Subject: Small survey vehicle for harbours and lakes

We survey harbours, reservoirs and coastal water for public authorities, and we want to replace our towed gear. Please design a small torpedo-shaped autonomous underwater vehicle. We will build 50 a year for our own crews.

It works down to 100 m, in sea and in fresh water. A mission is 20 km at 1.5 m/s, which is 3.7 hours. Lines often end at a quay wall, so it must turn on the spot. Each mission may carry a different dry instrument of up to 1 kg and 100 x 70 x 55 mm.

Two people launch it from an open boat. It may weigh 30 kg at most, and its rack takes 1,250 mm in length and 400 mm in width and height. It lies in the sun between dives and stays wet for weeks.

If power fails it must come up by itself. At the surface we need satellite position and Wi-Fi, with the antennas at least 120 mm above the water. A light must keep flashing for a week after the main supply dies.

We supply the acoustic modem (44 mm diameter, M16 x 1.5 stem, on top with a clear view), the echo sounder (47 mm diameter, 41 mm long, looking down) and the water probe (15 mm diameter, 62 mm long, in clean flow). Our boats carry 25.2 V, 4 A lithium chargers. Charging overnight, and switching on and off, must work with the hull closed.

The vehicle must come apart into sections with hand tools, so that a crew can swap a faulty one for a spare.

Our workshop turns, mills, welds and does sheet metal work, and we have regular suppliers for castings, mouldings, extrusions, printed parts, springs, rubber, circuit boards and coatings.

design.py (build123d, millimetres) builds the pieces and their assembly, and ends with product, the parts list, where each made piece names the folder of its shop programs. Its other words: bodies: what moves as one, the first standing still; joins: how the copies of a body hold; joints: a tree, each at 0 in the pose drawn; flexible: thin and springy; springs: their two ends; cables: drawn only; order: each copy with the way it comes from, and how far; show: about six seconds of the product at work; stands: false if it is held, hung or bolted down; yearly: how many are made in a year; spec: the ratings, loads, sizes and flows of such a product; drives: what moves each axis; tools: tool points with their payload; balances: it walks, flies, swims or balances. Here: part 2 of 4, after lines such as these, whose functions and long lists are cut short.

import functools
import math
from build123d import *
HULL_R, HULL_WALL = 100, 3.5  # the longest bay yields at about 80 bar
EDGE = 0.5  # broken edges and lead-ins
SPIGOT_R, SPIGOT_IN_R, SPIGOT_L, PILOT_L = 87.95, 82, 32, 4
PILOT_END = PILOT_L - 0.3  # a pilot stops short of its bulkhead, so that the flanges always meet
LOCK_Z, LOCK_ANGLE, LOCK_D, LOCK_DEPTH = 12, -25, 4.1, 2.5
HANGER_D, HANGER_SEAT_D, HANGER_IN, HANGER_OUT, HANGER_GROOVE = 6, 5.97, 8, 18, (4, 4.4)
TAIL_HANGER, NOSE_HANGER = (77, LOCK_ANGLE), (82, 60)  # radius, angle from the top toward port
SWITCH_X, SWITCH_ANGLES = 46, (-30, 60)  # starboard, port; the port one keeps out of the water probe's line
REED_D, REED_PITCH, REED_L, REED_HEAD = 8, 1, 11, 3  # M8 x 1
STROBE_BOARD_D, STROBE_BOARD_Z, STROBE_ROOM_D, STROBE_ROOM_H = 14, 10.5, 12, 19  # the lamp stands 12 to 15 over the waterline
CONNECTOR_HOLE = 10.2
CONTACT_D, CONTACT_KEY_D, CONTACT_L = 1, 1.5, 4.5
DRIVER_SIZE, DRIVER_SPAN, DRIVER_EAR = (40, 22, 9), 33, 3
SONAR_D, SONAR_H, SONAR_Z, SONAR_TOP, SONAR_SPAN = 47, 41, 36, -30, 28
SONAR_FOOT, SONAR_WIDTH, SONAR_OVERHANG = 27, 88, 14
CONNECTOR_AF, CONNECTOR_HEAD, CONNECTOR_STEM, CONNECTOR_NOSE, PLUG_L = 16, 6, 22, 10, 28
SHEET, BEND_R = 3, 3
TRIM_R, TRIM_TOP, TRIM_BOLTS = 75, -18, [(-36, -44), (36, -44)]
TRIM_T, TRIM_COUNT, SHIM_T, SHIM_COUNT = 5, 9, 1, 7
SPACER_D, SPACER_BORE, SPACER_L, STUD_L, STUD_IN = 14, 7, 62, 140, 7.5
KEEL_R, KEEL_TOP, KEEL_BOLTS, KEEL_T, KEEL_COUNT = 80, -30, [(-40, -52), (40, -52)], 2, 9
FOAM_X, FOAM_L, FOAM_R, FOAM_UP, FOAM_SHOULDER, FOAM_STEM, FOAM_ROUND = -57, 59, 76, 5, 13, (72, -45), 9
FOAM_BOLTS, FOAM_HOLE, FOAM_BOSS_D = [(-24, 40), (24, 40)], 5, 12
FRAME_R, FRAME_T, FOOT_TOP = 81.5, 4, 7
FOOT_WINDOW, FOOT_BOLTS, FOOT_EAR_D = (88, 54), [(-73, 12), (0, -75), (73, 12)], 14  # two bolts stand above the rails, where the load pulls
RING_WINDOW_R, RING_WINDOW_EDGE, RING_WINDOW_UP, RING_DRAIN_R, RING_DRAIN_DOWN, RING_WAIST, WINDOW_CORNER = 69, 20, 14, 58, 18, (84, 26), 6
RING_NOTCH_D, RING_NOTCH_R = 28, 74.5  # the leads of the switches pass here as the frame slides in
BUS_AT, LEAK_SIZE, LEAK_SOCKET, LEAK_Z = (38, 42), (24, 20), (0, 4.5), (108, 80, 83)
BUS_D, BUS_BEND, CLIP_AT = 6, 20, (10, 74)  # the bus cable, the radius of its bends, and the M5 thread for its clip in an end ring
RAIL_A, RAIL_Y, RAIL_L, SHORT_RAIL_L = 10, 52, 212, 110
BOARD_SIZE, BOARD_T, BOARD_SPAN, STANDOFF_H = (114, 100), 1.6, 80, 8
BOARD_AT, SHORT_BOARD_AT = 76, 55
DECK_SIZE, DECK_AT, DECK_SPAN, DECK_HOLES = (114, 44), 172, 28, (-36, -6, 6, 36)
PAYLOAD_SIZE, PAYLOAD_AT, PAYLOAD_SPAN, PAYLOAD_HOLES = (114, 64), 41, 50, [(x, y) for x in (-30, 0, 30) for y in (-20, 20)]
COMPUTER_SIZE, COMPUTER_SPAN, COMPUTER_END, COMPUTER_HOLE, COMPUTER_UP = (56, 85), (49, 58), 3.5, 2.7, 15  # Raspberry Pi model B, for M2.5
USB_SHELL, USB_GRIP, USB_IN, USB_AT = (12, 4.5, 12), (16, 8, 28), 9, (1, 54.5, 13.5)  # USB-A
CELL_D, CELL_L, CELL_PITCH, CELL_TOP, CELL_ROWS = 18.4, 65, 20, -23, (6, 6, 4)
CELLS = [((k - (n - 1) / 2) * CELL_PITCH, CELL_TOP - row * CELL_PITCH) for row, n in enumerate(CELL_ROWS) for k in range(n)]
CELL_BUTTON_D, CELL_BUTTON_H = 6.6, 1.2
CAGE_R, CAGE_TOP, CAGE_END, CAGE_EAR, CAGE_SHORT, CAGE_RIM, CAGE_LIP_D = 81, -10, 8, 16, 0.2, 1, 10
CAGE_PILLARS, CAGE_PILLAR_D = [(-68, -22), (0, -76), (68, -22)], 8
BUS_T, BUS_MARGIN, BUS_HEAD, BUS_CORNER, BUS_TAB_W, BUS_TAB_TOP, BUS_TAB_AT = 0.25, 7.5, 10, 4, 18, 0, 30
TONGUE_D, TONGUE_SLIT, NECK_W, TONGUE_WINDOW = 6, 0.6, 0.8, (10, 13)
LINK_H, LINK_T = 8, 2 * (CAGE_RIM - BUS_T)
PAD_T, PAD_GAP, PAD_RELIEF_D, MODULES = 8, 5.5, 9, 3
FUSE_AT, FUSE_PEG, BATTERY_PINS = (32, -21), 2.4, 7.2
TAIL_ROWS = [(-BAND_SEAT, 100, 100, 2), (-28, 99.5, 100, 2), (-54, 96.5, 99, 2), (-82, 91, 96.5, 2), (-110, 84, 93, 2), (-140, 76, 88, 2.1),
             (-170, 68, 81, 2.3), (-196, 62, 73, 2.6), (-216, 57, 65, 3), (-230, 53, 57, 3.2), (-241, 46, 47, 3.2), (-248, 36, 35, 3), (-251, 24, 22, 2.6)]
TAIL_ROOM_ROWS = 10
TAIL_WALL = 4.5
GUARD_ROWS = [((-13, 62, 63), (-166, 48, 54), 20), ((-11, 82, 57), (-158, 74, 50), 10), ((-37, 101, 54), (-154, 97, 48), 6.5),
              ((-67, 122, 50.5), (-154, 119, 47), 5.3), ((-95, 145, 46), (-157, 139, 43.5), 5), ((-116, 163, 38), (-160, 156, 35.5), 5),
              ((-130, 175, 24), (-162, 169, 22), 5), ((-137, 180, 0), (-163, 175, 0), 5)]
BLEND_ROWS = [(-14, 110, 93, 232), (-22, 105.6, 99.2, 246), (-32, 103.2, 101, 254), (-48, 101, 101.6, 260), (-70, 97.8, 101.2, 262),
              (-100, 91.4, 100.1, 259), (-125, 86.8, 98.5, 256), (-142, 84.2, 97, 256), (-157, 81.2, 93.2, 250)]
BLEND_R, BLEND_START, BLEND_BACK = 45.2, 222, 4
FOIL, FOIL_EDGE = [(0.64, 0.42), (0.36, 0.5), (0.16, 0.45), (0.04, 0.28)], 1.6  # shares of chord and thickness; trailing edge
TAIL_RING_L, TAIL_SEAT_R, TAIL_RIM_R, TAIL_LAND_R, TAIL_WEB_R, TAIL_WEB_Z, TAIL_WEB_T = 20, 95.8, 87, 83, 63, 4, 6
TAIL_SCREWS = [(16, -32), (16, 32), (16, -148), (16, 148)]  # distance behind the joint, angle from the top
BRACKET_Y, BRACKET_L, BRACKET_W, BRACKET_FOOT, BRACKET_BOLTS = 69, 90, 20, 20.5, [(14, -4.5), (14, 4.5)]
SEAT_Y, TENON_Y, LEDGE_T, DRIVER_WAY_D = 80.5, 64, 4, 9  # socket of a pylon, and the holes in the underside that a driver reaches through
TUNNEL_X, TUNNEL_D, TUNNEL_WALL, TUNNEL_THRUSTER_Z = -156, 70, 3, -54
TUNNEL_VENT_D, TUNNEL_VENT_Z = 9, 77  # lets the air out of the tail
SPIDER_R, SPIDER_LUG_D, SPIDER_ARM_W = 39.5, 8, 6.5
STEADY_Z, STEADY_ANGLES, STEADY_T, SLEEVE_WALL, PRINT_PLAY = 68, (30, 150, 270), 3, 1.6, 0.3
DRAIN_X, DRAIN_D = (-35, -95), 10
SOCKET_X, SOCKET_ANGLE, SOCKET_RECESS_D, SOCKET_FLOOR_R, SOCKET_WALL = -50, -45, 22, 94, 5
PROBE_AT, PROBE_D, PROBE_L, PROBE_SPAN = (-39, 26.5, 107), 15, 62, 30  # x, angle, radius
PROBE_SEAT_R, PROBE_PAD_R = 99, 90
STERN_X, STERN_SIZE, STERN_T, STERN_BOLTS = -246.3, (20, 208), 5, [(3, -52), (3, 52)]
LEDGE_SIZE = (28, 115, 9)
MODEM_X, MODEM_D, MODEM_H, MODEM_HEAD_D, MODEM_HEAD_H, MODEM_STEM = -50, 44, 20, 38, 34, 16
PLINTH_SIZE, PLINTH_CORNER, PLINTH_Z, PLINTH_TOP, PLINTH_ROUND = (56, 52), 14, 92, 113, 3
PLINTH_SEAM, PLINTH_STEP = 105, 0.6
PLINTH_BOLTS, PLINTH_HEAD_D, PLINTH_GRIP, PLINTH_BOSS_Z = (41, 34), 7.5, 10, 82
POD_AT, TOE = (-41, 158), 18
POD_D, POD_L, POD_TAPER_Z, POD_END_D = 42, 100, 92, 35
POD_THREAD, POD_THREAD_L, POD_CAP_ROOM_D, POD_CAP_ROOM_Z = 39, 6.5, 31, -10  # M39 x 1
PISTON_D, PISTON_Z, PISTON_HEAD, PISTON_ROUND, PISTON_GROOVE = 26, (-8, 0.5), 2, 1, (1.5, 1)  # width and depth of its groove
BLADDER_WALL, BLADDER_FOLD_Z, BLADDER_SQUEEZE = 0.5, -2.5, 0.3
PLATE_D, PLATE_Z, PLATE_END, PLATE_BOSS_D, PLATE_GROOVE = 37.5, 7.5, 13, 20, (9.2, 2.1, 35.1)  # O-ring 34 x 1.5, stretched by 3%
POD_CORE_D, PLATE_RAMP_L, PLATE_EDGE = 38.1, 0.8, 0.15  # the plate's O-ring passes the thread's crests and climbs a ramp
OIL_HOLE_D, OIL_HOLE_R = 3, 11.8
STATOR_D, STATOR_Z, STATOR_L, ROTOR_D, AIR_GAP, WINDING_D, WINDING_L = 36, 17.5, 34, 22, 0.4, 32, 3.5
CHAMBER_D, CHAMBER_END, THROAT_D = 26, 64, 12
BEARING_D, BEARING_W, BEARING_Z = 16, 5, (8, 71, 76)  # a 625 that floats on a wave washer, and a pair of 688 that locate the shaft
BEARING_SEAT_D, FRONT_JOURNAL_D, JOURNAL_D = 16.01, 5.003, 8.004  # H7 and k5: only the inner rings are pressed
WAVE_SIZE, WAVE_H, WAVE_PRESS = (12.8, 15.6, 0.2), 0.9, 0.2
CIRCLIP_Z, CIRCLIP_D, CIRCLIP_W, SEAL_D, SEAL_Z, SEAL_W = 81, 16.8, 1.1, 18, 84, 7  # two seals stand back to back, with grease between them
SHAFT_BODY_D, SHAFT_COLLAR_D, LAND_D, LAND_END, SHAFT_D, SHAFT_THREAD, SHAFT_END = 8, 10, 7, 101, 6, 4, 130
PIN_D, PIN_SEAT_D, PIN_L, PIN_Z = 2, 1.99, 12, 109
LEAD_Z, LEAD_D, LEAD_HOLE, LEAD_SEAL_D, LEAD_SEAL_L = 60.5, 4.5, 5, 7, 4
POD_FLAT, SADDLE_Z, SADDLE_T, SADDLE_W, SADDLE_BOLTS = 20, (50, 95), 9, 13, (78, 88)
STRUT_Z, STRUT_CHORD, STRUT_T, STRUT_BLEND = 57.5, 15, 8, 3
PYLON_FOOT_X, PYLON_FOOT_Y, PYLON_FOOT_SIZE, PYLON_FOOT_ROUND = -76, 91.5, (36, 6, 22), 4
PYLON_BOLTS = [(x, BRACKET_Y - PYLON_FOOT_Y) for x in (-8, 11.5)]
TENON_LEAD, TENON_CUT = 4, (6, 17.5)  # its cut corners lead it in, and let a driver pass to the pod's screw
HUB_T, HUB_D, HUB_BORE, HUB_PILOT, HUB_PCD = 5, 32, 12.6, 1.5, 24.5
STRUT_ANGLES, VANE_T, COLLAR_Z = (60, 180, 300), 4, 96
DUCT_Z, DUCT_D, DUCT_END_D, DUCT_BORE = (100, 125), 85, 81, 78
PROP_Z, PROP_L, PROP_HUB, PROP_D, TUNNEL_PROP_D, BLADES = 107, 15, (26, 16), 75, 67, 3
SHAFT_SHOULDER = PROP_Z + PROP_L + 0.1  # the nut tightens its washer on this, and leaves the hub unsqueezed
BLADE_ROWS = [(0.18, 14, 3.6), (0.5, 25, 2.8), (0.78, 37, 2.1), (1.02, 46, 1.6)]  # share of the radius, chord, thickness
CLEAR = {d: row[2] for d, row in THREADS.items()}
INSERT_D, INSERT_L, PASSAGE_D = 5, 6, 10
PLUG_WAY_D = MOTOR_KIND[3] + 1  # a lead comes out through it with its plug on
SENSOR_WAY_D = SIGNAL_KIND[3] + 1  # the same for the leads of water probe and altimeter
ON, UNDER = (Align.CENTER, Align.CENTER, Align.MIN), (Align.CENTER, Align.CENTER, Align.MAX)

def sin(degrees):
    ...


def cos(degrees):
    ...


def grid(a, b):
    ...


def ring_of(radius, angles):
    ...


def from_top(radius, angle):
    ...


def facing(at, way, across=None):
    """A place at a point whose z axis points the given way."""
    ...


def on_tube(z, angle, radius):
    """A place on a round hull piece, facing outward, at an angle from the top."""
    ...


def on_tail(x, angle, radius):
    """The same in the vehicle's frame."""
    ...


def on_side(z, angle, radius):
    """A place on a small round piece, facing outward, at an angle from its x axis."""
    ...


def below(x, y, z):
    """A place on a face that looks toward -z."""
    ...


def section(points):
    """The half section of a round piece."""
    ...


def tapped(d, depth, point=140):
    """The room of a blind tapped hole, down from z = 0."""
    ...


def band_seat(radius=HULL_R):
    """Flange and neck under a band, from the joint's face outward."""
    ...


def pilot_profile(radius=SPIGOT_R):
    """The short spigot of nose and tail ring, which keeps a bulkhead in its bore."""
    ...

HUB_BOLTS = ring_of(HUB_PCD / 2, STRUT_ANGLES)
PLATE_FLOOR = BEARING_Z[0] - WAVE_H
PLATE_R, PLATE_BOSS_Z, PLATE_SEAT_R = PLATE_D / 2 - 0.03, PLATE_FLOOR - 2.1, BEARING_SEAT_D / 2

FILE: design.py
def make_bearing_plate():
    z, w, d = PLATE_GROOVE
    with BuildPart() as plate:
        revolve(section([(THROAT_D / 2, PLATE_BOSS_Z), (PLATE_BOSS_D / 2, PLATE_BOSS_Z), (PLATE_BOSS_D / 2, PLATE_Z), (PLATE_R, PLATE_Z),
                         (PLATE_R, z), (d / 2, z), (d / 2, z + w), (PLATE_R, z + w), (PLATE_R, PLATE_END - PLATE_EDGE), (PLATE_R - PLATE_EDGE, PLATE_END),
                         (PLATE_SEAT_R + 0.3, PLATE_END), (PLATE_SEAT_R, PLATE_END - 0.3), (PLATE_SEAT_R, PLATE_FLOOR), (THROAT_D / 2, PLATE_FLOOR)]), Axis.Z)
        with Locations(*ring_of(OIL_HOLE_R, STRUT_ANGLES)):
            Hole(OIL_HOLE_D / 2)
    return plate.part


NUT_RELIEF = (3, 1)  # diameter, width


def shaft_profile():
    """From the motor's end: journal, rotor seat, collar, journal, the seals' hard-chromed land with its lead-in, propeller seat, thread."""
    front, pair, collar = BEARING_Z[0], BEARING_Z[1], STATOR_Z + STATOR_L
    nose, body, journal, seat, bolt = FRONT_JOURNAL_D / 2, SHAFT_BODY_D / 2 - 0.02, JOURNAL_D / 2, SHAFT_D / 2, SHAFT_THREAD / 2
    return [(nose - EDGE, front), (nose, front + EDGE), (nose, front + BEARING_W), (body - 0.3, front + BEARING_W), (body, front + BEARING_W + 0.3), (body, collar),
            (SHAFT_COLLAR_D / 2, collar), (SHAFT_COLLAR_D / 2, pair), (journal, pair), (journal, CIRCLIP_Z), (LAND_D / 2, CIRCLIP_Z + 1.5),
            (LAND_D / 2, LAND_END), (seat, LAND_END + 2), (seat, SHAFT_SHOULDER), (bolt, SHAFT_SHOULDER), (bolt, SHAFT_END - EDGE), (bolt - EDGE, SHAFT_END)]


def make_propeller_shaft():
    with BuildPart() as shaft:
        revolve(section([(0, BEARING_Z[0]), *shaft_profile(), (0, SHAFT_END)]), Axis.Z)
        with Locations((0, 0, SHAFT_SHOULDER)):
            Cylinder(SHAFT_D, NUT_RELIEF[1], align=ON, mode=Mode.SUBTRACT)
            Cylinder(NUT_RELIEF[0] / 2, NUT_RELIEF[1], align=ON)
        with Locations(on_side(PIN_Z, 0, 0)):
            Hole(PIN_SEAT_D / 2, SHAFT_D)
    return shaft.part


@functools.cache
def stator_hub():
    """The hub that closes the pod's tail."""
    with BuildPart() as hub:
        revolve(section([(HUB_BORE / 2, POD_L - HUB_PILOT), (SEAL_D / 2 - 0.15, POD_L - HUB_PILOT), (SEAL_D / 2 - 0.15, POD_L), (POD_END_D / 2, POD_L),
                         (HUB_D / 2, POD_L + HUB_T), (HUB_BORE / 2, POD_L + HUB_T)]), Axis.Z)
        with Locations(*[(x, y, POD_L + HUB_T) for x, y in HUB_BOLTS]):
            CounterSinkHole(CLEAR[3] / 2, 3.4, HUB_T + 1, 90)
    return hub.part


def over_taper(z):
    """A point that just clears the pod's taper."""
    return POD_D / 2 - (POD_D - POD_END_D) / 2 * (z - POD_TAPER_Z) / (POD_L - POD_TAPER_Z) + PRINT_PLAY, z


HUB_ROOT, HUB_TOP = HUB_D / 2 - 0.7, POD_L + HUB_T
HUB_SKIRT = [(HUB_ROOT, HUB_TOP), (HUB_ROOT, POD_L), over_taper(POD_L)]  # where collar, vanes and fins grow from the hub


def make_duct():
    front, end = DUCT_Z
    lip, bore = 1.2, DUCT_BORE / 2
    collar, tip = [*HUB_SKIRT, over_taper(COLLAR_Z), (POD_D / 2, COLLAR_Z)], DUCT_D / 2 - lip
    with BuildPart() as vane:
        extrude(section([*collar, (tip, front + 0.4), (tip, HUB_TOP)]), VANE_T / 2, both=True)
        fillet([edge for edge in vane.edges() if edge.length > 3 * VANE_T], 1.2)
    with BuildPart() as duct:
        with BuildSketch(Plane.XZ):
            with BuildLine():
                ThreePointArc((DUCT_D / 2 - 2 * lip, front + lip), (DUCT_D / 2 - lip, front), (DUCT_D / 2, front + lip))
                TangentArc((DUCT_D / 2, front + lip), (DUCT_END_D / 2, end), tangent=(0, 1))
                Polyline((DUCT_END_D / 2, end), (bore, end), (bore, PROP_Z))
                TangentArc((bore, PROP_Z), (DUCT_D / 2 - 2 * lip, front + lip), tangent=(0, -1))
            make_face()
        revolve(axis=Axis.Z)
        add(stator_hub())
        revolve(section([*collar, (POD_D / 2, POD_L + 2), (HUB_D / 2 + 1, HUB_TOP)]), Axis.Z)
        with PolarLocations(0, len(STRUT_ANGLES), STRUT_ANGLES[0]):
            add(vane.part)
    return duct.part


def make_tunnel_spider():
    """Three arms carry the pod; a sleeve that slides in the tunnel, with three fins along the pod, keeps a knock from tilting it.
    The sleeve is slotted from end to end, and so slides past the lead in the tunnel's side hole, as does the propeller with a gap turned that way."""
    outer = TUNNEL_D / 2 - PRINT_PLAY
    inner = outer - SLEEVE_WALL
    fin = section([*HUB_SKIRT, over_taper(POD_TAPER_Z), (POD_D / 2 + PRINT_PLAY, STEADY_Z + 2), (POD_D / 2 + 1, STEADY_Z), (inner + 0.5, STEADY_Z), (inner + 0.5, HUB_TOP)])
    with BuildPart() as spider:
        add(stator_hub())
        revolve(section([(inner, STEADY_Z), (outer, STEADY_Z), (outer, HUB_TOP), (inner, HUB_TOP)]), Axis.Z)
        with Locations((outer, 0, STEADY_Z)):
            Box(4 * SLEEVE_WALL, PLUG_WAY_D, HUB_TOP - STEADY_Z, align=ON, mode=Mode.SUBTRACT)
        for angle in STEADY_ANGLES:
            extrude(fin.rotate(Axis.Z, angle), STEADY_T / 2, both=True)
        for angle in STRUT_ANGLES:
            with BuildSketch(Plane(on_side(POD_L + HUB_T / 2, angle, HUB_ROOT))):
                RectangleRounded(HUB_T, SPIDER_ARM_W, 1)
            extrude(amount=SPIDER_R - HUB_ROOT)
        with Locations(*[(x, y, POD_L) for x, y in ring_of(SPIDER_R, STRUT_ANGLES)]):
            Cylinder(SPIDER_LUG_D / 2, HUB_T, align=ON)
            Hole(CLEAR[3] / 2, 2 * HUB_T)
    return spider.part


def make_propeller(diameter, hand):
    """Broad-tipped blades whose pitch equals the diameter; hand is 1 for right, -1 for left."""
    radius, middle = diameter / 2, PROP_Z + PROP_L / 2
    with BuildPart() as blade:
        for share, chord, thickness in BLADE_ROWS:
            with BuildSketch(Plane.YZ.offset(share * radius).shift_origin((share * radius, 0, middle))):
                SlotOverall(chord * diameter / PROP_D, thickness, rotation=hand * math.degrees(math.atan(1 / (math.pi * share))))
        loft()
        with Locations((0, 0, middle)):
            Cylinder(radius, 2 * PROP_L, mode=Mode.INTERSECT)
    with BuildPart() as propeller:
        with Locations((0, 0, PROP_Z)):
            Cone(PROP_HUB[0] / 2, PROP_HUB[1] / 2, PROP_L, align=ON)
        with PolarLocations(0, BLADES):
            add(blade.part)
        Hole(SHAFT_D / 2 + 0.1, 2 * SHAFT_END)
        with Locations((0, 0, PIN_Z + PIN_D / 2)):  # slot for the drive pin
            Box(PIN_L + 1, PIN_D + 0.2, PROP_L, align=UNDER, mode=Mode.SUBTRACT)
    return propeller.part


def make_right_propeller():
    return make_propeller(PROP_D, 1)


def make_left_propeller():
    return make_propeller(PROP_D, -1)


def make_tunnel_propeller():
    return make_propeller(TUNNEL_PROP_D, 1)


def pod_place(side):
    """A side thruster in the vehicle's frame; side is 1 for port, -1 for starboard."""
    return facing((POD_AT[0], side * POD_AT[1], 0), (-cos(TOE), -side * sin(TOE), 0), (sin(TOE), -side * cos(TOE), 0))


def pod_point(x, z):
    """Where a point of the port thruster's level plane lies in the pylon, whose origin is the middle of its foot's sole."""
    at = (pod_place(1) * Pos(x, 0, z)).position
    return at.X - PYLON_FOOT_X, at.Y - PYLON_FOOT_Y


def strut_reach(z, y):
    """How far from the thruster's axis the line at z meets the pylon's height y."""
    return (POD_AT[1] - z * sin(TOE) - PYLON_FOOT_Y - y) / cos(TOE)


def tenon_outline():
    x, end = PYLON_FOOT_SIZE[0] / 2, TENON_Y - PYLON_FOOT_Y
    return [(-x, 0), (-x, end + TENON_CUT[1]), (TENON_CUT[0] - x, end), (x - TENON_LEAD, end), (x, end + TENON_LEAD), (x, 0)]


def pylon_outline():
    """The pylon from above: tenon, foot, strut and the arm that lies on the pod."""
    long, thick, _ = PYLON_FOOT_SIZE
    fore, aft, back = STRUT_Z - STRUT_CHORD / 2, STRUT_Z + STRUT_CHORD / 2, POD_FLAT + SADDLE_T
    inner = [pod_point(strut_reach(fore, thick), fore), pod_point(back, aft), pod_point(strut_reach(aft, thick), aft)]
    with BuildSketch() as outline:
        Polygon(*tenon_outline()[1:-1], (long / 2, thick), inner[0], pod_point(POD_FLAT, fore), pod_point(POD_FLAT, SADDLE_Z[1]),
                pod_point(back, SADDLE_Z[1]), inner[1], inner[2], (-long / 2, thick), align=None)
        fillet([outline.vertices().sort_by_distance((*p, 0))[0] for p in inner], STRUT_BLEND)
    return outline.sketch


POD_IN_PYLON = Pos(-PYLON_FOOT_X, -PYLON_FOOT_Y, 0) * pod_place(1)


def make_pylon():
    with BuildPart() as pylon:
        extrude(pylon_outline(), STRUT_T / 2, both=True)
        with Locations(POD_IN_PYLON * Pos(POD_FLAT, 0, SADDLE_Z[0])):
            Box(SADDLE_T, SADDLE_W, SADDLE_Z[1] - SADDLE_Z[0], align=(Align.MIN, Align.CENTER, Align.MIN))
        with BuildSketch(Plane.XZ):
            RectangleRounded(*PYLON_FOOT_SIZE[::2], PYLON_FOOT_ROUND)
        extrude(amount=-PYLON_FOOT_SIZE[1])
        with BuildSketch():  # the tenon passes through the fairing, and is screwed from below
            Polygon(*tenon_outline(), align=None)
        extrude(amount=SADDLE_W / 2, both=True)
        with Locations(*PYLON_BOLTS):
            Hole(4 / 2)
        with Locations(*[POD_IN_PYLON * on_side(z, 0, POD_FLAT) for z in SADDLE_BOLTS]):
            Hole(CLEAR[4] / 2, SADDLE_T + 1)
        with Locations(POD_IN_PYLON * on_side(LEAD_Z, 0, POD_FLAT)):
            Hole(LEAD_HOLE / 2, 2 * POD_D)
    return pylon.part


# ---------------------------------------------------------------- tail, built in the vehicle's frame

def tail_section(x, wide, high, full):
    points = [(cos(a) / (k := (abs(cos(a)) ** full + abs(sin(a)) ** full) ** (1 / full)), sin(a) / k) for a in range(-90, 270, 15)]
    with BuildSketch(Plane.YZ.offset(x)) as outline:
        with BuildLine():
            add(Edge.make_spline([Vector(wide * y, high * z) for y, z in points], periodic=True, parameters=list(range(len(points) + 1))))
        make_face()
    return outline.sketch


@functools.cache
def tail_body(wall=0):
    """The fairing's outside, or with a wall the room in it."""
    rows = [(x + 1, w, h, n) for x, w, h, n in TAIL_ROWS[:1]] + TAIL_ROWS[1:TAIL_ROOM_ROWS] if wall else TAIL_ROWS
    with BuildPart() as body:
        loft([tail_section(x, w - wall, h - wall, n) for x, w, h, n in rows])
    return body.part


def guard_section(lead, trail, thickness, outward):
    """A foil between two points, thickest at a third of its chord."""
    lead, trail = Vector(lead), Vector(trail)
    chord = (trail - lead).length
    upper = [Vector(chord, FOIL_EDGE / 2), *[Vector(chord * s, thickness * t) for s, t in FOIL]]
    points = [*upper, Vector(0, 0), *[Vector(p.X, -p.Y) for p in reversed(upper)]]
    with BuildSketch(Plane(origin=lead, x_dir=trail - lead, z_dir=(trail - lead).cross(outward))) as foil:
        with BuildLine():
            add(Edge.make_spline(points, parameters=list(range(len(points)))))
            Line(points[-1], points[0])
        make_face()
    return foil.sketch


@functools.cache
def guard_body():
    """The port guard: a ring wing from the tail's shoulder round the duct and back."""
    rows = GUARD_ROWS + [((a[0], a[1], -a[2]), (b[0], b[1], -b[2]), t) for a, b, t in GUARD_ROWS[-2::-1]]
    foils = []
    for k, (lead, trail, thickness) in enumerate(rows):
        run = Vector(rows[min(k + 1, len(rows) - 1)][1]) - Vector(rows[max(k - 1, 0)][1])
        foils.append(guard_section(lead, trail, thickness, Vector(0, -run.Z, run.Y)))
    with BuildPart() as guard:
        loft(foils)
    return guard.part


@functools.cache
def guard_blend():
    """The fillet between the tail's port shoulder and its guard."""
    with BuildPart() as blend:
        for x, y, z, end in BLEND_ROWS:
            middle = (BLEND_START + end) / 2
            with BuildSketch(Plane.YZ.offset(x)):
                with BuildLine():
                    arc = CenterArc((y, z), BLEND_R, BLEND_START, end - BLEND_START)
                    Polyline(arc @ 1, (y + (BLEND_R + BLEND_BACK) * cos(middle), z + (BLEND_R + BLEND_BACK) * sin(middle)), arc @ 0)
                make_face()
        loft()
    return blend.part


TUNNEL_PLACE = Pos(TUNNEL_X, 0, TUNNEL_THRUSTER_Z)
SOCKET_PLACE = on_tail(SOCKET_X, SOCKET_ANGLE, SOCKET_FLOOR_R)
PROBE_PLACE = on_tail(PROBE_AT[0], PROBE_AT[1], PROBE_SEAT_R)
SPIDER_SEAT = TUNNEL_THRUSTER_Z + POD_L + HUB_T
PYLON_SEATS = [facing((PYLON_FOOT_X, side * PYLON_FOOT_Y, 0), (0, side, 0), (1, 0, 0)) for side in (-1, 1)]
PYLON_SCREWS = [(PYLON_FOOT_X + x, side * (PYLON_FOOT_Y + y)) for side in (-1, 1) for x, y in PYLON_BOLTS]
BRACKET_Z = -SADDLE_W / 2 - LEDGE_T
FOAM_SEATS = [facing((FOAM_X - FOAM_L, y, z), (1, 0, 0)) for y, z in FOAM_BOLTS]
STERN_SCREWS = [(STERN_X + x, y) for x, y in STERN_BOLTS]
TAIL_THREADS = [*TAIL_SCREWS, (LOCK_Z, TAIL_HANGER[1])]
PLINTH_SCREWS = [(MODEM_X + x, y) for x, y in grid(*PLINTH_BOLTS)]


@functools.cache
def tail_room():
    """The flooded room in the fairing, less the tunnel's wall and the pads for what is screwed on."""
    with BuildPart() as wall:
        Cylinder(TUNNEL_D / 2 + TUNNEL_WALL, 2 * HULL_R)
        with Locations(*[(x, y, -HULL_R) for x, y in ring_of(SPIDER_R, STRUT_ANGLES)]):
            Cylinder(SPIDER_LUG_D / 2 + TUNNEL_WALL, HULL_R + SPIDER_SEAT + 2 * INSERT_L, align=ON)
    with BuildPart() as room:
        add(tail_body(TAIL_WALL))
        with Locations((TUNNEL_X, 0, 0)):
            add(wall.part, mode=Mode.SUBTRACT)
        wide = PYLON_FOOT_SIZE[0] + 2 * TAIL_WALL
        for y, high in ((SEAT_Y, PYLON_FOOT_SIZE[2] + 2 * TAIL_WALL), (TENON_Y, -2 * BRACKET_Z)):  # pads and sockets of the pylons
            with Locations(*[seat * Pos(0, 0, y - PYLON_FOOT_Y) for seat in PYLON_SEATS]):
                Box(wide, high, HULL_R, align=ON, mode=Mode.SUBTRACT)
        with Locations(*FOAM_SEATS):
            Cylinder(FOAM_BOSS_D / 2, 3 * INSERT_L, align=UNDER, mode=Mode.SUBTRACT)
        with BuildSketch(Plane.XY.offset(PLINTH_BOSS_Z)):
            with Locations((MODEM_X - 1, 0)):
                RectangleRounded(PLINTH_SIZE[0] + 5, PLINTH_SIZE[1] + 2 * TUNNEL_WALL, PLINTH_CORNER)
        extrude(amount=HULL_R, mode=Mode.SUBTRACT)
        with Locations(SOCKET_PLACE * Pos(0, 0, -SOCKET_WALL)):
            Cylinder(SOCKET_RECESS_D / 2 + TUNNEL_WALL, HULL_R, align=ON, mode=Mode.SUBTRACT)
        with Locations(on_tail(PROBE_AT[0], PROBE_AT[1], PROBE_PAD_R)):
            Box(PROBE_SPAN + 9, SENSOR_WAY_D + 2 * TUNNEL_WALL, HULL_R, align=ON, mode=Mode.SUBTRACT)
    return room.part


def make_tail_fairing():
    with BuildPart() as tail:
        add(tail_body())
        add(guard_body())
        add(guard_body().mirror(Plane.XZ))
        for blend in (guard_blend(), guard_blend().mirror(Plane.XY)):
            add([blend, blend.mirror(Plane.XZ)])
        with BuildSketch(*[Plane(seat) for seat in PYLON_SEATS]):  # raised seats of the pylons
            RectangleRounded(PYLON_FOOT_SIZE[0] + 2.4, PYLON_FOOT_SIZE[2] + 1, PYLON_FOOT_ROUND + EDGE)
        extrude(amount=SEAT_Y - PYLON_FOOT_Y)
        with Locations(PROBE_PLACE):
            Box(PROBE_SPAN + 8, PROBE_D - 5, PROBE_SEAT_R - PROBE_PAD_R, align=UNDER)
        with Locations((STERN_X + LEDGE_SIZE[0] / 2 - 6, 0, -STERN_T / 2)):
            Box(*LEDGE_SIZE, align=UNDER)
        with Locations((STERN_X, 0, -STERN_T / 2)):  # slot for the stern plate
            Box(STERN_SIZE[0] + 0.4, STERN_SIZE[1], STERN_T + 0.3, align=ON, mode=Mode.SUBTRACT)
        add(tail_room(), mode=Mode.SUBTRACT)
        with Locations(facing((0, 0, 0), (-1, 0, 0))):  # seat on the tail ring
            Cylinder(TAIL_SEAT_R + 0.3, TAIL_RING_L + EDGE, align=ON, mode=Mode.SUBTRACT)

        # tunnel, with three channels in which the spider's lugs slide up to their seats
        with BuildPart(mode=Mode.PRIVATE) as tunnel:
            Cylinder(TUNNEL_D / 2, 2 * HULL_R)
            for angle in STRUT_ANGLES:
                with BuildSketch(Plane.XY.offset(SPIDER_SEAT)):
                    with PolarLocations(SPIDER_R - SPIDER_LUG_D / 2, 1, angle):
                        SlotCenterToCenter(SPIDER_LUG_D, SPIDER_LUG_D + 0.6)
                extrude(amount=-2 * HULL_R)
            with Locations(*[(x, y, SPIDER_SEAT) for x, y in ring_of(SPIDER_R, STRUT_ANGLES)]):
                Cylinder(2.3 / 2, 3 * INSERT_L)
            with Locations(on_side(TUNNEL_VENT_Z, 0, TUNNEL_D / 2)):
                Cylinder(TUNNEL_VENT_D / 2, PASSAGE_D)
            with Locations(on_side(TUNNEL_THRUSTER_Z + LEAD_Z, 0, TUNNEL_D / 2)):
                Cylinder(PLUG_WAY_D / 2, PASSAGE_D)
        with Locations((TUNNEL_X, 0, 0)):
            add(tunnel.part, mode=Mode.SUBTRACT)

        # pylons: pocket for the foot, socket for the tenon, way for the plug, and the screws with their driver's way up from the keel
        with BuildSketch(*[Plane(seat) for seat in PYLON_SEATS]):
            RectangleRounded(PYLON_FOOT_SIZE[0] + 0.4, PYLON_FOOT_SIZE[2] + 0.4, PYLON_FOOT_ROUND + 0.2)
        extrude(amount=PASSAGE_D, mode=Mode.SUBTRACT)
        with Locations((PYLON_FOOT_X, 0, -SADDLE_W / 2)):
            Box(PYLON_FOOT_SIZE[0] + 0.4, 2 * PYLON_FOOT_Y, SADDLE_W + PRINT_PLAY, align=ON, mode=Mode.SUBTRACT)
            with Locations((0, 0, SADDLE_W / 2)):
                Cylinder(PLUG_WAY_D / 2, 2 * PYLON_FOOT_Y, rotation=(90, 0, 0), mode=Mode.SUBTRACT)
        with Locations(*[(x, y, BRACKET_Z) for x, y in PYLON_SCREWS]):
            Hole(CLEAR[4] / 2, LEDGE_T + 1)
            Cylinder(DRIVER_WAY_D / 2, HULL_R, align=UNDER, mode=Mode.SUBTRACT)
        with BuildSketch(Plane.XY.offset(PLINTH_Z)):
            with Locations((MODEM_X, 0)):
                RectangleRounded(PLINTH_SIZE[0] + 0.4, PLINTH_SIZE[1] + 0.4, PLINTH_CORNER + 0.2)
        extrude(amount=PLINTH_TOP - PLINTH_Z, mode=Mode.SUBTRACT)
        with Locations(*[(x, y, PLINTH_Z) for x, y in PLINTH_SCREWS], *[(x, y, -STERN_T / 2) for x, y in STERN_SCREWS], *FOAM_SEATS):
            Cylinder(INSERT_D / 2, INSERT_L + 1.5, align=UNDER, mode=Mode.SUBTRACT)
        with Locations((MODEM_X, 0, PLINTH_Z)):
            Hole(PLUG_WAY_D / 2, 1.5 * PASSAGE_D)
        with Locations(*[(x, 0, -PLINTH_Z) for x in DRAIN_X]):
            Hole(DRAIN_D / 2, 1.5 * PASSAGE_D)
        with Locations(SOCKET_PLACE):
            Cylinder(SOCKET_RECESS_D / 2, PASSAGE_D, align=ON, mode=Mode.SUBTRACT)
            Hole(CONNECTOR_HOLE / 2 + 0.1, PASSAGE_D)
        with Locations(PROBE_PLACE):
            Box(PROBE_SPAN + 8, PROBE_D - 5, TAIL_WALL, align=ON, mode=Mode.SUBTRACT)
            Hole(SENSOR_WAY_D / 2, 1.5 * PASSAGE_D)
            with Locations((-PROBE_SPAN / 2, 0), (PROBE_SPAN / 2, 0)):
                Hole(CLEAR[3] / 2, 1.5 * PASSAGE_D)
                with Locations((0, 0, -PROBE_SEAT_R)):  # the driver's way in from the keel
                    Cylinder(DRIVER_WAY_D / 2 - 1, 1.1 * HULL_R, align=UNDER, mode=Mode.SUBTRACT)
        with Locations(*[on_tail(-back, angle, HULL_R) for back, angle in TAIL_THREADS]):
            Hole(CLEAR[4] / 2, 2 * TAIL_WALL)
    return tail.part


def tail_ring_profile():
    """Its z runs aft from the joint."""
    front = TAIL_WEB_Z - TAIL_WEB_T
    return [(TAIL_WEB_R, front), (TAIL_LAND_R, front), (TAIL_LAND_R, -PILOT_END), *pilot_profile(), *band_seat(TAIL_SEAT_R), (TAIL_SEAT_R, TAIL_RING_L - EDGE),
            (TAIL_SEAT_R - EDGE, TAIL_RING_L), (TAIL_RIM_R, TAIL_RING_L), (TAIL_RIM_R, TAIL_WEB_Z + 2), (TAIL_RIM_R - 2, TAIL_WEB_Z), (TAIL_WEB_R, TAIL_WEB_Z)]


TAIL_BRACKET_BOLTS = [(side * BRACKET_Y + across, BRACKET_Z - down) for side in (-1, 1) for down, across in BRACKET_BOLTS]
TAIL_HANGER_AT, TAIL_HANGER_D = from_top(TAIL_HANGER[0], -TAIL_HANGER[1]), HANGER_D + 0.2


def make_tail_ring():
    with BuildPart() as ring:
        revolve(section(tail_ring_profile()), Axis.Z)
        with Locations(*TAIL_BRACKET_BOLTS):
            Hole(4 / 2)
        with Locations(TAIL_HANGER_AT):
            Hole(TAIL_HANGER_D / 2)
        with Locations(*[on_tube(back, -angle, TAIL_SEAT_R) for back, angle in TAIL_THREADS]):
            Hole(4 / 2, PASSAGE_D)
    return ring.part


def angle_profile(foot, leg):
    """A strip bent square, with its outer corner at the origin: the foot along x, the leg along y."""
    with BuildSketch() as profile:
        Polygon((0, 0), (foot, 0), (foot, SHEET), (SHEET, SHEET), (SHEET, leg), (0, leg), align=None)
        fillet(profile.vertices().sort_by_distance((SHEET, SHEET, 0))[0], BEND_R)
        fillet(profile.vertices().sort_by_distance((0, 0, 0))[0], BEND_R + SHEET)
    return profile.sketch

def make_angle(foot, leg, width, foot_holes, leg_holes):
    """Holes are (distance from the corner, distance from the middle, diameter)."""
    with BuildPart() as angle:
        extrude(angle_profile(foot, leg), width / 2, both=True)
        for along, across, d in foot_holes:
            with Locations(facing((along, 0, across), (0, 1, 0))):
                Hole(d / 2, SHEET + 1)
        for along, across, d in leg_holes:
            with Locations(facing((0, along, across), (1, 0, 0))):
                Hole(d / 2, SHEET + 1)
    return angle.part


TAIL_BRACKET = (BRACKET_FOOT, BRACKET_L, BRACKET_W, [(*at, CLEAR[4]) for at in BRACKET_BOLTS], [(-x - TAIL_WEB_Z, 0, CLEAR[4]) for x, _ in PYLON_SCREWS[:2]])


def make_tail_bracket():
    return make_angle(*TAIL_BRACKET)


def make_stern_plate():
    with BuildPart() as plate:
        with BuildSketch():
            RectangleRounded(*STERN_SIZE, 2)
            with Locations(*STERN_BOLTS):
                Circle(STERN_T / 2, mode=Mode.SUBTRACT)
        extrude(amount=STERN_T)
    return plate.part


PLINTH_H = PLINTH_TOP - PLINTH_Z


def make_modem_plinth():
    with BuildPart() as plinth:
        with BuildSketch():
            RectangleRounded(*PLINTH_SIZE, PLINTH_CORNER)
        extrude(amount=PLINTH_SEAM - PLINTH_Z)
        with BuildSketch():
            RectangleRounded(*PLINTH_SIZE, PLINTH_CORNER)
            offset(amount=-PLINTH_STEP)
        extrude(amount=PLINTH_H)
        fillet(plinth.faces().sort_by(Axis.Z)[-1].edges(), PLINTH_ROUND)
        Hole(MODEM_STEM / 2)
        with Locations(*[(x, y, PLINTH_H) for x, y in grid(*PLINTH_BOLTS)]):
            CounterBoreHole(CLEAR[4] / 2, PLINTH_HEAD_D / 2, PLINTH_H - PLINTH_GRIP)
    return plinth.part


# ---------------------------------------------------------------- trim and buoyancy

def lower_disc(radius, top):
    """What lies below a height of a disc on the hull's axis."""
    with BuildSketch() as disc:
        Circle(radius)
        with Locations((0, top)):
            Rectangle(2 * radius, 2 * radius, align=(Align.CENTER, Align.MIN), mode=Mode.SUBTRACT)
        fillet(disc.vertices().group_by(Axis.Y)[-1], BEND_R)
    return disc.sketch


def make_weight(radius, top, bolts, thickness):
    with BuildPart() as plate:
        extrude(lower_disc(radius, top), thickness)
        with Locations(*bolts):
            Hole(CLEAR[6] / 2)
    return plate.part


def make_trim_plate():
    """A plate weighs 210 g in water."""
    return make_weight(TRIM_R, TRIM_TOP, TRIM_BOLTS, TRIM_T)


def make_trim_shim():
    """A shim weighs 42 g in water."""
    return make_weight(TRIM_R, TRIM_TOP, TRIM_BOLTS, SHIM_T)


def make_keel_plate():
    """A plate weighs 84 g."""
    return make_weight(KEEL_R, KEEL_TOP, KEEL_BOLTS, KEEL_T)


def make_trim_spacer():
    """It holds the stack ahead of the altimeter; the nuts run down their studs onto a stack of any length."""
    return make_sleeve(SPACER_BORE, SPACER_D, SPACER_L)


FOAM_LEAD_AT = (0, TUNNEL_THRUSTER_Z + LEAD_Z)


def make_foam_block():
    """It fills the top of the tail; its stem hangs between the sockets of the pylons."""
    wide, bottom = FOAM_STEM
    with BuildPart() as block:
        with BuildSketch() as outline:
            with Locations((0, FOAM_UP)):
                Circle(FOAM_R)
            with Locations((0, FOAM_SHOULDER)):
                Rectangle(2 * FOAM_R, 2 * FOAM_R, align=(Align.CENTER, Align.MAX), mode=Mode.SUBTRACT)
                Rectangle(wide, FOAM_SHOULDER - bottom, align=(Align.CENTER, Align.MAX))
            fillet(outline.vertices().filter_by_position(Axis.Y, bottom, FOAM_SHOULDER + 1), FOAM_ROUND)
        extrude(amount=FOAM_L)
        with Locations(*FOAM_BOLTS):
            Hole(FOAM_HOLE / 2)
        with Locations(FOAM_LEAD_AT):
            Hole(PLUG_WAY_D / 2)
    return block.part


TRIM_Z = SHEET + SPACER_L - PILOT_L
TRIM_END = TRIM_Z + TRIM_COUNT * TRIM_T + SHIM_COUNT * SHIM_T
SONAR_BRACKET = (SONAR_FOOT, SONAR_Z + PILOT_L + SONAR_OVERHANG, SONAR_WIDTH, [(SONAR_TOP + SHEET - y, x, CLEAR[6]) for x, y in TRIM_BOLTS],
                 [(SONAR_Z + PILOT_L, side * SONAR_SPAN / 2, CLEAR[3] if side else SENSOR_WAY_D) for side in (-1, 0, 1)])


def make_sonar_bracket():
    return make_angle(*SONAR_BRACKET)


# ---------------------------------------------------------------- frames and battery: z runs along the rails, y is up

RAIL_ENDS = [(-RAIL_Y, 0), (RAIL_Y, 0)]
RAIL_HOLES = [middle + side * span / 2 for middle, span in ((BOARD_AT, BOARD_SPAN), (DECK_AT, DECK_SPAN), (PAYLOAD_AT, PAYLOAD_SPAN)) for side in (-1, 1)]
SHORT_RAIL_HOLES = [SHORT_BOARD_AT + side * BOARD_SPAN / 2 for side in (-1, 1)]
RAIL_THREAD, COUNTERSINK_D, BUS_THREAD = 9.5, 9.2, 12


def foot_outline():
    with BuildSketch() as outline:
        add(lower_disc(FRAME_R, FOOT_TOP))
        with Locations(*[(x, y / 2) for x, y in FOOT_BOLTS[::2]]):
            SlotCenterToCenter(FOOT_BOLTS[0][1], FOOT_EAR_D, rotation=90)
        RectangleRounded(FOOT_WINDOW[0], 2 * FOOT_WINDOW[1], 3 * WINDOW_CORNER, mode=Mode.SUBTRACT)
        with Locations(*FOOT_BOLTS):
            Circle(CLEAR[4] / 2, mode=Mode.SUBTRACT)
    return outline.sketch


def make_frame_foot():
    with BuildPart() as foot:
        extrude(foot_outline(), FRAME_T)
        with Locations(*[below(x, y, 0) for x, y in RAIL_ENDS]):
            CounterSinkHole(CLEAR[4] / 2, COUNTERSINK_D / 2, counter_sink_angle=90)
    return foot.part


def end_ring_outline():
    with BuildSketch() as window:
        Circle(RING_WINDOW_R)
        with Locations((RING_WINDOW_EDGE, RING_WINDOW_UP)):
            Rectangle(2 * FRAME_R, FRAME_R, align=(Align.MAX, Align.MIN), mode=Mode.INTERSECT)
        with Locations((0, RING_WAIST[1])):
            Rectangle(RING_WAIST[0], RING_WAIST[1] + RING_DRAIN_R / 2, align=(Align.CENTER, Align.MAX))
        with BuildSketch(mode=Mode.PRIVATE) as drain:
            Circle(RING_DRAIN_R)
            with Locations((0, -RING_DRAIN_DOWN)):
                Rectangle(2 * FRAME_R, FRAME_R, align=(Align.CENTER, Align.MIN), mode=Mode.SUBTRACT)
        add(drain.sketch)
        fillet(window.vertices(), WINDOW_CORNER / 2)
    with BuildSketch() as outline:
        Circle(FRAME_R)
        with Locations(*[from_top(RING_NOTCH_R + RING_NOTCH_D / 2, angle) for angle in SWITCH_ANGLES]):
            Circle(RING_NOTCH_D / 2, mode=Mode.SUBTRACT)
        fillet([corner for corner in outline.vertices() if corner.Y > RING_WINDOW_UP], WINDOW_CORNER / 2)
        add(window.sketch, mode=Mode.SUBTRACT)
        with Locations(*RAIL_ENDS):
            Circle(CLEAR[4] / 2, mode=Mode.SUBTRACT)
    return outline.sketch


def make_end_ring():
    with BuildPart() as ring:
        extrude(end_ring_outline(), FRAME_T)
        with Locations(BUS_AT):  # M12 x 1 for the bus socket
            Hole(BUS_THREAD / 2)
        with Locations(*KEEL_BOLTS):
            Hole(6 / 2)
        with Locations(CLIP_AT):
            Hole(5 / 2)
    return ring.part


def make_rail(length, holes):
    with BuildPart() as rail:
        Box(RAIL_A, RAIL_A, length, align=ON)
        with Locations(below(0, 0, 0), (0, 0, length)):
            add(tapped(4, RAIL_THREAD, 118), mode=Mode.SUBTRACT)
        with Locations(*[on_tube(z, 0, RAIL_A / 2) for z in holes]):
            Hole(3 / 2, RAIL_A + 1)
    return rail.part


def make_long_rail():
    return make_rail(RAIL_L, RAIL_HOLES)


def make_short_rail():
    return make_rail(SHORT_RAIL_L, SHORT_RAIL_HOLES)


DECK_BOLTS, PAYLOAD_BOLTS, BOARD_BOLTS = (grid(2 * RAIL_Y, span) for span in (DECK_SPAN, PAYLOAD_SPAN, BOARD_SPAN))
COMPUTER_BOLTS = grid(*COMPUTER_SPAN)
BOARD_HOLE, BOARD_CORNER = 3.2, 3


def deck_outline(size, bolts):
    with BuildSketch() as outline:
        RectangleRounded(*size, BOARD_CORNER)
        with Locations(*bolts):
            Circle(CLEAR[3] / 2, mode=Mode.SUBTRACT)
    return outline.sketch


def make_deck():
    with BuildPart() as deck:
        extrude(deck_outline(DECK_SIZE, DECK_BOLTS), SHEET)
        with Locations(*[(x, 0) for x in DECK_HOLES]):
            Hole(3 / 2)
    return deck.part


def make_payload_deck():
    """A payload of up to 100 x 70 x 55 hangs under it on M4 screws."""
    with BuildPart() as deck:
        extrude(deck_outline(PAYLOAD_SIZE, PAYLOAD_BOLTS), SHEET)
        with Locations(*PAYLOAD_HOLES):
            Hole(4 / 2)
    return deck.part


# The current runs forward through the starboard half of each module, and back through the port half
CELLS_IN_CAGE = [Pos(x, y, 0) if x < 0 else below(x, y, CELL_L) for x, y in CELLS]


def pack_outline():
    """The half-round section of the battery, with an ear on each rail."""
    with BuildSketch() as outline:
        add(lower_disc(CAGE_R, CAGE_TOP))
        with Locations(*[(x, CAGE_EAR / 2) for x, _ in RAIL_ENDS]):
            Rectangle(CAGE_EAR + 2, 1.5 * CAGE_EAR, align=(Align.CENTER, Align.MAX))
        with Locations(*RAIL_ENDS):
            Rectangle(RAIL_A + EDGE, RAIL_A + EDGE, mode=Mode.SUBTRACT)
    return outline.sketch


def bus_outline(grow=0):
    """The plate over eight cells, with its tab."""
    side = BUS_MARGIN + grow
    near, top = CELL_PITCH / 2 - side, CELL_TOP + BUS_HEAD + grow
    far, step = ((n - 1) / 2 * CELL_PITCH + side for n in CELL_ROWS[1:])
    knee, bottom = (CELL_TOP - k * CELL_PITCH - side for k in (1, 2))
    with BuildSketch() as outline:
        Polygon((near, top), (near, bottom), (step, bottom), (step, knee), (far, knee), (far, top), align=None)
        with Locations((BUS_TAB_AT, BUS_TAB_TOP)):
            Rectangle(BUS_TAB_W + 2 * grow, CELL_PITCH, align=(Align.CENTER, Align.MAX))
        fillet(outline.vertices(), BUS_CORNER)
    return outline.sketch


def make_cell_cage():
    """Its rims bear on the next cage and wall in each bus plate; a lip over each plus end insulates the can's edge."""
    with BuildPart() as cage:
        for z in (-CAGE_RIM, CELL_L + CAGE_RIM - CAGE_END):
            extrude(pack_outline().moved(Pos(0, 0, z)), CAGE_END)
        with Locations(*CAGE_PILLARS):
            Cylinder(CAGE_PILLAR_D / 2, CELL_L, align=ON)
        for recess in (bus_outline(0.4), bus_outline(0.4).mirror(Plane.YZ)):
            extrude(recess.moved(Pos(0, 0, CAGE_SHORT)), CAGE_END, dir=(0, 0, -1), mode=Mode.SUBTRACT)
            extrude(recess.moved(Pos(0, 0, CELL_L - CAGE_SHORT)), CAGE_END, dir=(0, 0, 1), mode=Mode.SUBTRACT)
        with Locations(*[place * Pos(0, 0, CELL_L - CELL_BUTTON_H) for place in CELLS_IN_CAGE]):
            Cylinder(CELL_D / 2 + 0.15, CELL_L + CAGE_RIM, align=UNDER, mode=Mode.SUBTRACT)
            Hole(CAGE_LIP_D / 2, CAGE_END)
    return cage.part


def make_bus_plate():
    """Each cell is welded to a slit tongue, on a neck that carries its 4 A and melts at about 45 A if the cell shorts."""
    wide, high = TONGUE_WINDOW
    with BuildSketch() as window:
        with Locations((0, -wide / 2)):
            RectangleRounded(wide, high, BUS_CORNER, align=(Align.CENTER, Align.MIN))
        Circle(TONGUE_D / 2, mode=Mode.SUBTRACT)
        Rectangle(NECK_W, high, align=(Align.CENTER, Align.MIN), mode=Mode.SUBTRACT)
        with Locations((0, -TONGUE_D / 4)):
            SlotCenterToCenter(TONGUE_D - 1, TONGUE_SLIT, rotation=90)
    with BuildPart() as plate:
        with BuildSketch():
            add(bus_outline())
            with Locations(*[(x, y) for x, y in CELLS if x > 0]):
                add(window.sketch, mode=Mode.SUBTRACT)
        extrude(amount=BUS_T)
    return plate.part


def make_tab_link():
    """It is soldered between the tabs of two modules."""
    with BuildPart() as link:
        with BuildSketch():
            RectangleRounded(BUS_TAB_W - 2, LINK_H, BUS_CORNER - 1)
        extrude(amount=LINK_T)
    return link.part


def make_battery_pad():
    """Closed-cell foam, squeezed by 30% on the cage's rim: it covers the end plates against drips, and holds the pack still on the rails."""
    with BuildPart() as pad:
        with BuildSketch():
            add(pack_outline())
            with Locations(FOOT_BOLTS[1]):
                Circle(PAD_RELIEF_D / 2, mode=Mode.SUBTRACT)
        extrude(amount=PAD_T)
    return pad.part


def make_board(size, holes):
    with BuildPart() as board:
        with BuildSketch():
            RectangleRounded(*size, BOARD_CORNER)
        extrude(amount=BOARD_T)
        with Locations(*holes):
            Hole(BOARD_HOLE / 2)
    return board.part


def make_power_board():
    with BuildPart() as board:
        add(make_board(BOARD_SIZE, BOARD_BOLTS))
        with Locations(FUSE_AT):
            Hole(FUSE_PEG / 2)
    return board.part


def make_control_board():
    with BuildPart() as board:
        add(make_board(BOARD_SIZE, BOARD_BOLTS))
        with Locations(*COMPUTER_BOLTS):
            Hole(COMPUTER_HOLE / 2)
    return board.part


def make_sensor_board():
    return make_board(BOARD_SIZE, BOARD_BOLTS)


def make_leak_probe():
    with BuildPart() as board:
        with BuildSketch():
            RectangleRounded(*LEAK_SIZE, BOARD_CORNER)
        extrude(amount=BOARD_T)
    return board.part


def make_strobe_board():
    with BuildPart() as board:
        Cylinder(STROBE_BOARD_D / 2, BOARD_T, align=ON)
    return board.part


# ---------------------------------------------------------------- bought parts

CAP_HEADS = {3: (5.5, 3, 2.5), 4: (7, 4, 3), 5: (8.5, 5, 4), 6: (10, 6, 5)}  # diameter, height, key
BUTTON_HEADS = {2.5: (4.7, 1.4, 1.5), 3: (5.7, 1.65, 2), 4: (7.6, 2.2, 2.5), 5: (9.5, 2.75, 3), 6: (10.5, 3.3, 4)}
SUNK_HEADS = {3: (6.7, 1.86, 2), 4: (9, 2.48, 2.5)}


def hexagon(across_flats, z=0):
    with BuildSketch(Plane.XY.offset(z)) as outline:
        RegularPolygon(across_flats / 2, 6, major_radius=False)
    return outline.sketch


@functools.cache
def make_screw(kind, d, length):
    """The face that bears lies at z = 0; sunk and set screws end there."""
    head, high, key = {"cap": CAP_HEADS, "button": BUTTON_HEADS, "sunk": SUNK_HEADS, "set": {d: (d, 0, d / 2)}}[kind][d]
    outline = {"cap": [(d / 2, 0), (head / 2, 0), (head / 2, high)], "button": [(d / 2, 0), (head / 2, 0), (head / 2, 0.2 * high), (0.35 * head, 0.75 * high), (0.22 * head, high)],
               "sunk": [(d / 2, -high), (head / 2, 0)], "set": [(d / 2, 0)]}[kind]
    top = outline[-1][1]
    with BuildPart() as screw:
        revolve(section([(0, -length), (0.38 * d, -length), (d / 2, 0.12 * d - length), *outline, (0, top)]), Axis.Z)
        extrude(hexagon(key, top), -0.6 * key, mode=Mode.SUBTRACT)
    return screw.part


@functools.cache
def make_stud(d, length):
    with BuildPart() as stud:
        Cylinder(d / 2, length, align=UNDER)
        chamfer(stud.edges().sort_by(Axis.Z)[0], 0.1 * d)
    return stud.part


def make_tapping_screw():
    with BuildPart() as screw:
        revolve(section([(0, -13), (0.3, -13), (1.45, -10.7), (1.45, 0), (2.75, 0), (2.75, 1.4), (1.8, 2.4), (0, 2.4)]), Axis.Z)
    return screw.part


@functools.cache
def make_nut(d, across_flats, height):
    with BuildPart() as nut:
        extrude(hexagon(across_flats), height)
        Hole(d / 2)
    return nut.part


@functools.cache
def make_sleeve(bore, outside, length):
    """Washers, bearing rings, inserts, potting and the like, standing on z = 0."""
    with BuildPart() as sleeve:
        Cylinder(outside / 2, length, align=ON)
        if bore:
            Hole(bore / 2)
    return sleeve.part


@functools.cache
def make_insert(d):
    with BuildPart() as insert:
        Cylinder((d + 1) / 2, INSERT_L, align=UNDER)
        Hole(d / 2)
    return insert.part


@functools.cache
def make_o_ring(bore, cord):
    with BuildPart() as ring:
        Torus((bore + cord) / 2, cord / 2)
    return ring.part


@functools.cache
def make_standoff(d, pitch, flats, height):
    stud = 6
    with BuildPart() as standoff:
        Cylinder(0.59 * flats, height, align=ON)
        chamfer(standoff.edges().filter_by(GeomType.CIRCLE), 0.08 * flats)
        with BuildSketch():
            RegularPolygon(flats / 2, 6, major_radius=False, rotation=30)
        extrude(amount=height, mode=Mode.INTERSECT)
        with Locations((0, 0, height)):
            Cylinder(d / 2, stud, align=UNDER, mode=Mode.SUBTRACT)
        Cylinder(d / 2 - 0.65 * pitch, 1.5 * pitch, align=UNDER)  # undercut
        with Locations((0, 0, -1.5 * pitch)):
            Cylinder(d / 2, stud - 1.5 * pitch, align=UNDER)
        chamfer(standoff.edges().group_by(Axis.Z)[0], 0.6 * pitch)
    return standoff.part


def make_reed_switch():
    with BuildPart() as switch:
        extrude(hexagon(10), -REED_HEAD)
        Cylinder(REED_D / 2, REED_L, align=ON)
    return switch.part


def make_circlip():
    """The inverted kind, whose lugs lie in the groove and stay clear of the inner ring."""
    with BuildPart() as clip:
        with BuildSketch():
            Circle(CIRCLIP_D / 2)
            Circle(THROAT_D / 2, mode=Mode.SUBTRACT)
            with Locations(*ring_of((CIRCLIP_D + THROAT_D) / 4, (-120, -60))):
                Circle(0.6, mode=Mode.SUBTRACT)
            Rectangle(4.2, CIRCLIP_D, align=(Align.CENTER, Align.MAX), mode=Mode.SUBTRACT)
        extrude(amount=1)
    return clip.part


def make_wave_washer():
    """Three waves, which stand higher than their room and so press on the bearing's outer ring."""
    bore, outside, sheet = WAVE_SIZE
    wave = (WAVE_H + WAVE_PRESS - sheet) / 2
    edges = [Edge.make_spline([(d / 2 * cos(a), d / 2 * sin(a), wave * (1 + cos(3 * a))) for a in range(0, 360, 10)], periodic=True) for d in (bore, outside)]
    with BuildPart() as washer:
        extrude(Face.make_surface_from_curves(*edges), amount=sheet, dir=(0, 0, 1))
    return washer.part


def make_shaft_seal():
    """Its back lies on z = 0; the sprung lip faces what it keeps back."""
    r, outer = LAND_D / 2, SEAL_D / 2
    with BuildPart() as seal:
        revolve(section([(outer - 0.35, 0), (outer, 0.7), (outer, SEAL_W - 0.7), (outer - 0.35, SEAL_W), (outer - 1.3, SEAL_W), (outer - 1.3, 2), (r + 2, 2),
                         (r + 2.5, SEAL_W - 1), (r + 1.6, SEAL_W - 0.4), (r, SEAL_W - 2), (r + 1.4, 2), (r + 1.5, 0)]), Axis.Z)
    return seal.part


SPLICE_X = CHAMBER_D / 2 - 0.5


def make_stator():
    inner = ROTOR_D / 2 + AIR_GAP
    with BuildPart() as stator:
        with Locations((0, 0, STATOR_Z)):
            Cylinder(STATOR_D / 2, STATOR_L, align=ON)
        with BuildSketch(Plane.XY.offset(STATOR_Z - WINDING_L)):  # nine coils
            with PolarLocations((inner + WINDING_D / 2) / 2 - 0.2, 9):
                SlotOverall(7.4, 3.4, rotation=90)
        extrude(amount=STATOR_L + 2 * WINDING_L)
        Hole(inner, POD_L)
        with Locations((SPLICE_X, 0, STATOR_Z + STATOR_L + WINDING_L)):  # the three leads, spliced to the cable
            Box(2.5, LEAD_D, LEAD_Z + LEAD_D / 2 - STATOR_Z - STATOR_L - WINDING_L, align=(Align.MAX, Align.CENTER, Align.MIN))
    return stator.part


def make_bladder():
    """A rolling diaphragm: it lies on the piston and in the cap's bore, and its flange is clamped on the bearing plate."""
    piston, bore, head, rim = PISTON_D / 2, POD_CAP_ROOM_D / 2, PISTON_Z[1], PLATE_R - 0.2
    with BuildPart() as bladder:
        with BuildSketch(Plane.XZ):
            with BuildLine():
                for wall, flange in ((0, POD_THREAD_L - BLADDER_SQUEEZE), (BLADDER_WALL, PLATE_Z)):  # sea side, oil side
                    FilletPolyline((0, head + wall), (piston + wall, head + wall), (piston + wall, BLADDER_FOLD_Z), radius=PISTON_ROUND + wall)
                    CenterArc(((piston + bore) / 2, BLADDER_FOLD_Z), (bore - piston) / 2 - wall, 180, 180)
                    Polyline((bore - wall, BLADDER_FOLD_Z), (bore - wall, flange), (rim, flange))
                Line((0, head), (0, head + BLADDER_WALL))
                Line((rim, POD_THREAD_L - BLADDER_SQUEEZE), (rim, PLATE_Z))
            make_face()
        revolve(axis=Axis.Z)
    return bladder.part


def make_cell():
    with BuildPart() as cell:
        Cylinder(CELL_D / 2, CELL_L - CELL_BUTTON_H, align=ON)
        Cylinder(CELL_BUTTON_D / 2, CELL_L, align=ON)
    return cell.part


@functools.cache
def make_unit(size, span):
    """An electronic unit in a case, with an ear for a screw at each end."""
    with BuildPart() as unit:
        Box(size[0], size[1], DRIVER_EAR, align=ON)
        Box(span - 7, size[1], size[2], align=ON)
        with Locations((-span / 2, 0), (span / 2, 0)):
            Hole(CLEAR[3] / 2)
    return unit.part


USB_PLACE = facing(USB_AT, (0, 1, 0), (1, 0, 0))


def make_computer():
    """Its origin is the middle of its holes, and its sockets look toward +y."""
    with BuildPart() as computer:
        with BuildSketch():
            with Locations((0, -COMPUTER_SPAN[1] / 2 - COMPUTER_END)):
                RectangleRounded(*COMPUTER_SIZE, BOARD_CORNER, align=(Align.CENTER, Align.MIN))
        extrude(amount=BOARD_T)
        with Locations(*COMPUTER_BOLTS):
            Hole(COMPUTER_HOLE / 2)
        with Locations((0, 0, BOARD_T)):  # processor under its heat sink
            Box(28, 28, 3, align=ON)
            with GridLocations(5, 1, 6, 1):
                Box(1.5, 28, 11, align=ON)
        for x, size in ((-17.75, (16, 21, 13.5)), (USB_AT[0], (14.5, 17.5, 16)), (19, (14.5, 17.5, 16))):  # network and USB sockets
            with Locations((x, USB_AT[1], BOARD_T)):
                Box(*size, align=(Align.CENTER, Align.MAX, Align.MIN))
        with Locations(USB_PLACE):
            Box(*USB_SHELL[:2], USB_IN, align=UNDER, mode=Mode.SUBTRACT)
        with Locations((-COMPUTER_SPAN[0] / 2, 0, BOARD_T)):  # header
            Box(5, 51, 8.5, align=ON)
    return computer.part


def make_usb_plug():
    """Its tip lies on z = 0."""
    with BuildPart() as plug:
        Box(*USB_SHELL, align=ON)
        with BuildSketch(Plane.XY.offset(USB_SHELL[2])):
            RectangleRounded(*USB_GRIP[:2], 2)
        extrude(amount=USB_GRIP[2])
    return plug.part


def make_block(size):
    with BuildPart() as block:
        Box(*size, align=ON)
        fillet(block.edges().filter_by(Axis.Z), BOARD_CORNER)
    return block.part


@functools.cache
def make_penetrator(top_d, top_l, stem=CONNECTOR_STEM):
    """An M10 bulkhead fitting with an O-ring gland under its hexagon, and a round top."""
    with BuildPart() as fitting:
        extrude(hexagon(CONNECTOR_AF), CONNECTOR_HEAD)
        Cylinder(7.1, 1.1, align=ON, mode=Mode.SUBTRACT)
        with Locations((0, 0, CONNECTOR_HEAD)):
            Cylinder(10 / 2, CONNECTOR_HEAD + stem, align=UNDER)
            Cylinder(top_d / 2, top_l, align=ON)
    return fitting.part


@functools.cache
def make_plug(thread, d, depth, length):
    """A cable plug with a screwed sleeve; its mouth lies on z = 0."""
    with BuildPart() as plug:
        revolve(section([(thread / 2, 0), (d / 2, 0), (d / 2, 0.45 * length), (0.4 * d, 0.45 * length), (0.4 * d, 0.75 * length),
                         (d / 4, length), (0, length), (0, depth), (thread / 2, depth)]), Axis.Z)
    return plug.part


def contacts(kind, play=0):
    """The poles of a wet connector, in a ring with a thicker pin that is its key; they reach down from z = 0."""
    poles, thread, *_ = kind
    with BuildPart() as pins:
        for k, at in enumerate(ring_of(thread / 4, [n * 360 / (poles + 1) for n in range(poles + 1)])):
            with Locations(at):
                Cylinder(((CONTACT_D if k else CONTACT_KEY_D) + play) / 2, CONTACT_L + play, align=UNDER)
    return pins.part


@functools.cache
def make_wet_socket(kind):
    with BuildPart() as socket:
        add(make_penetrator(kind[1], CONNECTOR_NOSE))
        with Locations((0, 0, CONNECTOR_HEAD + CONNECTOR_NOSE)):
            add(contacts(kind, 0.1), mode=Mode.SUBTRACT)
    return socket.part


@functools.cache
def make_wet_plug(kind, nose=CONNECTOR_NOSE, length=PLUG_L):
    _, thread, _, d = kind
    with BuildPart() as plug:
        add(make_plug(thread, d, nose - EDGE, length))
        with Locations((0, 0, nose - EDGE)):
            add(contacts(kind))
    return plug.part
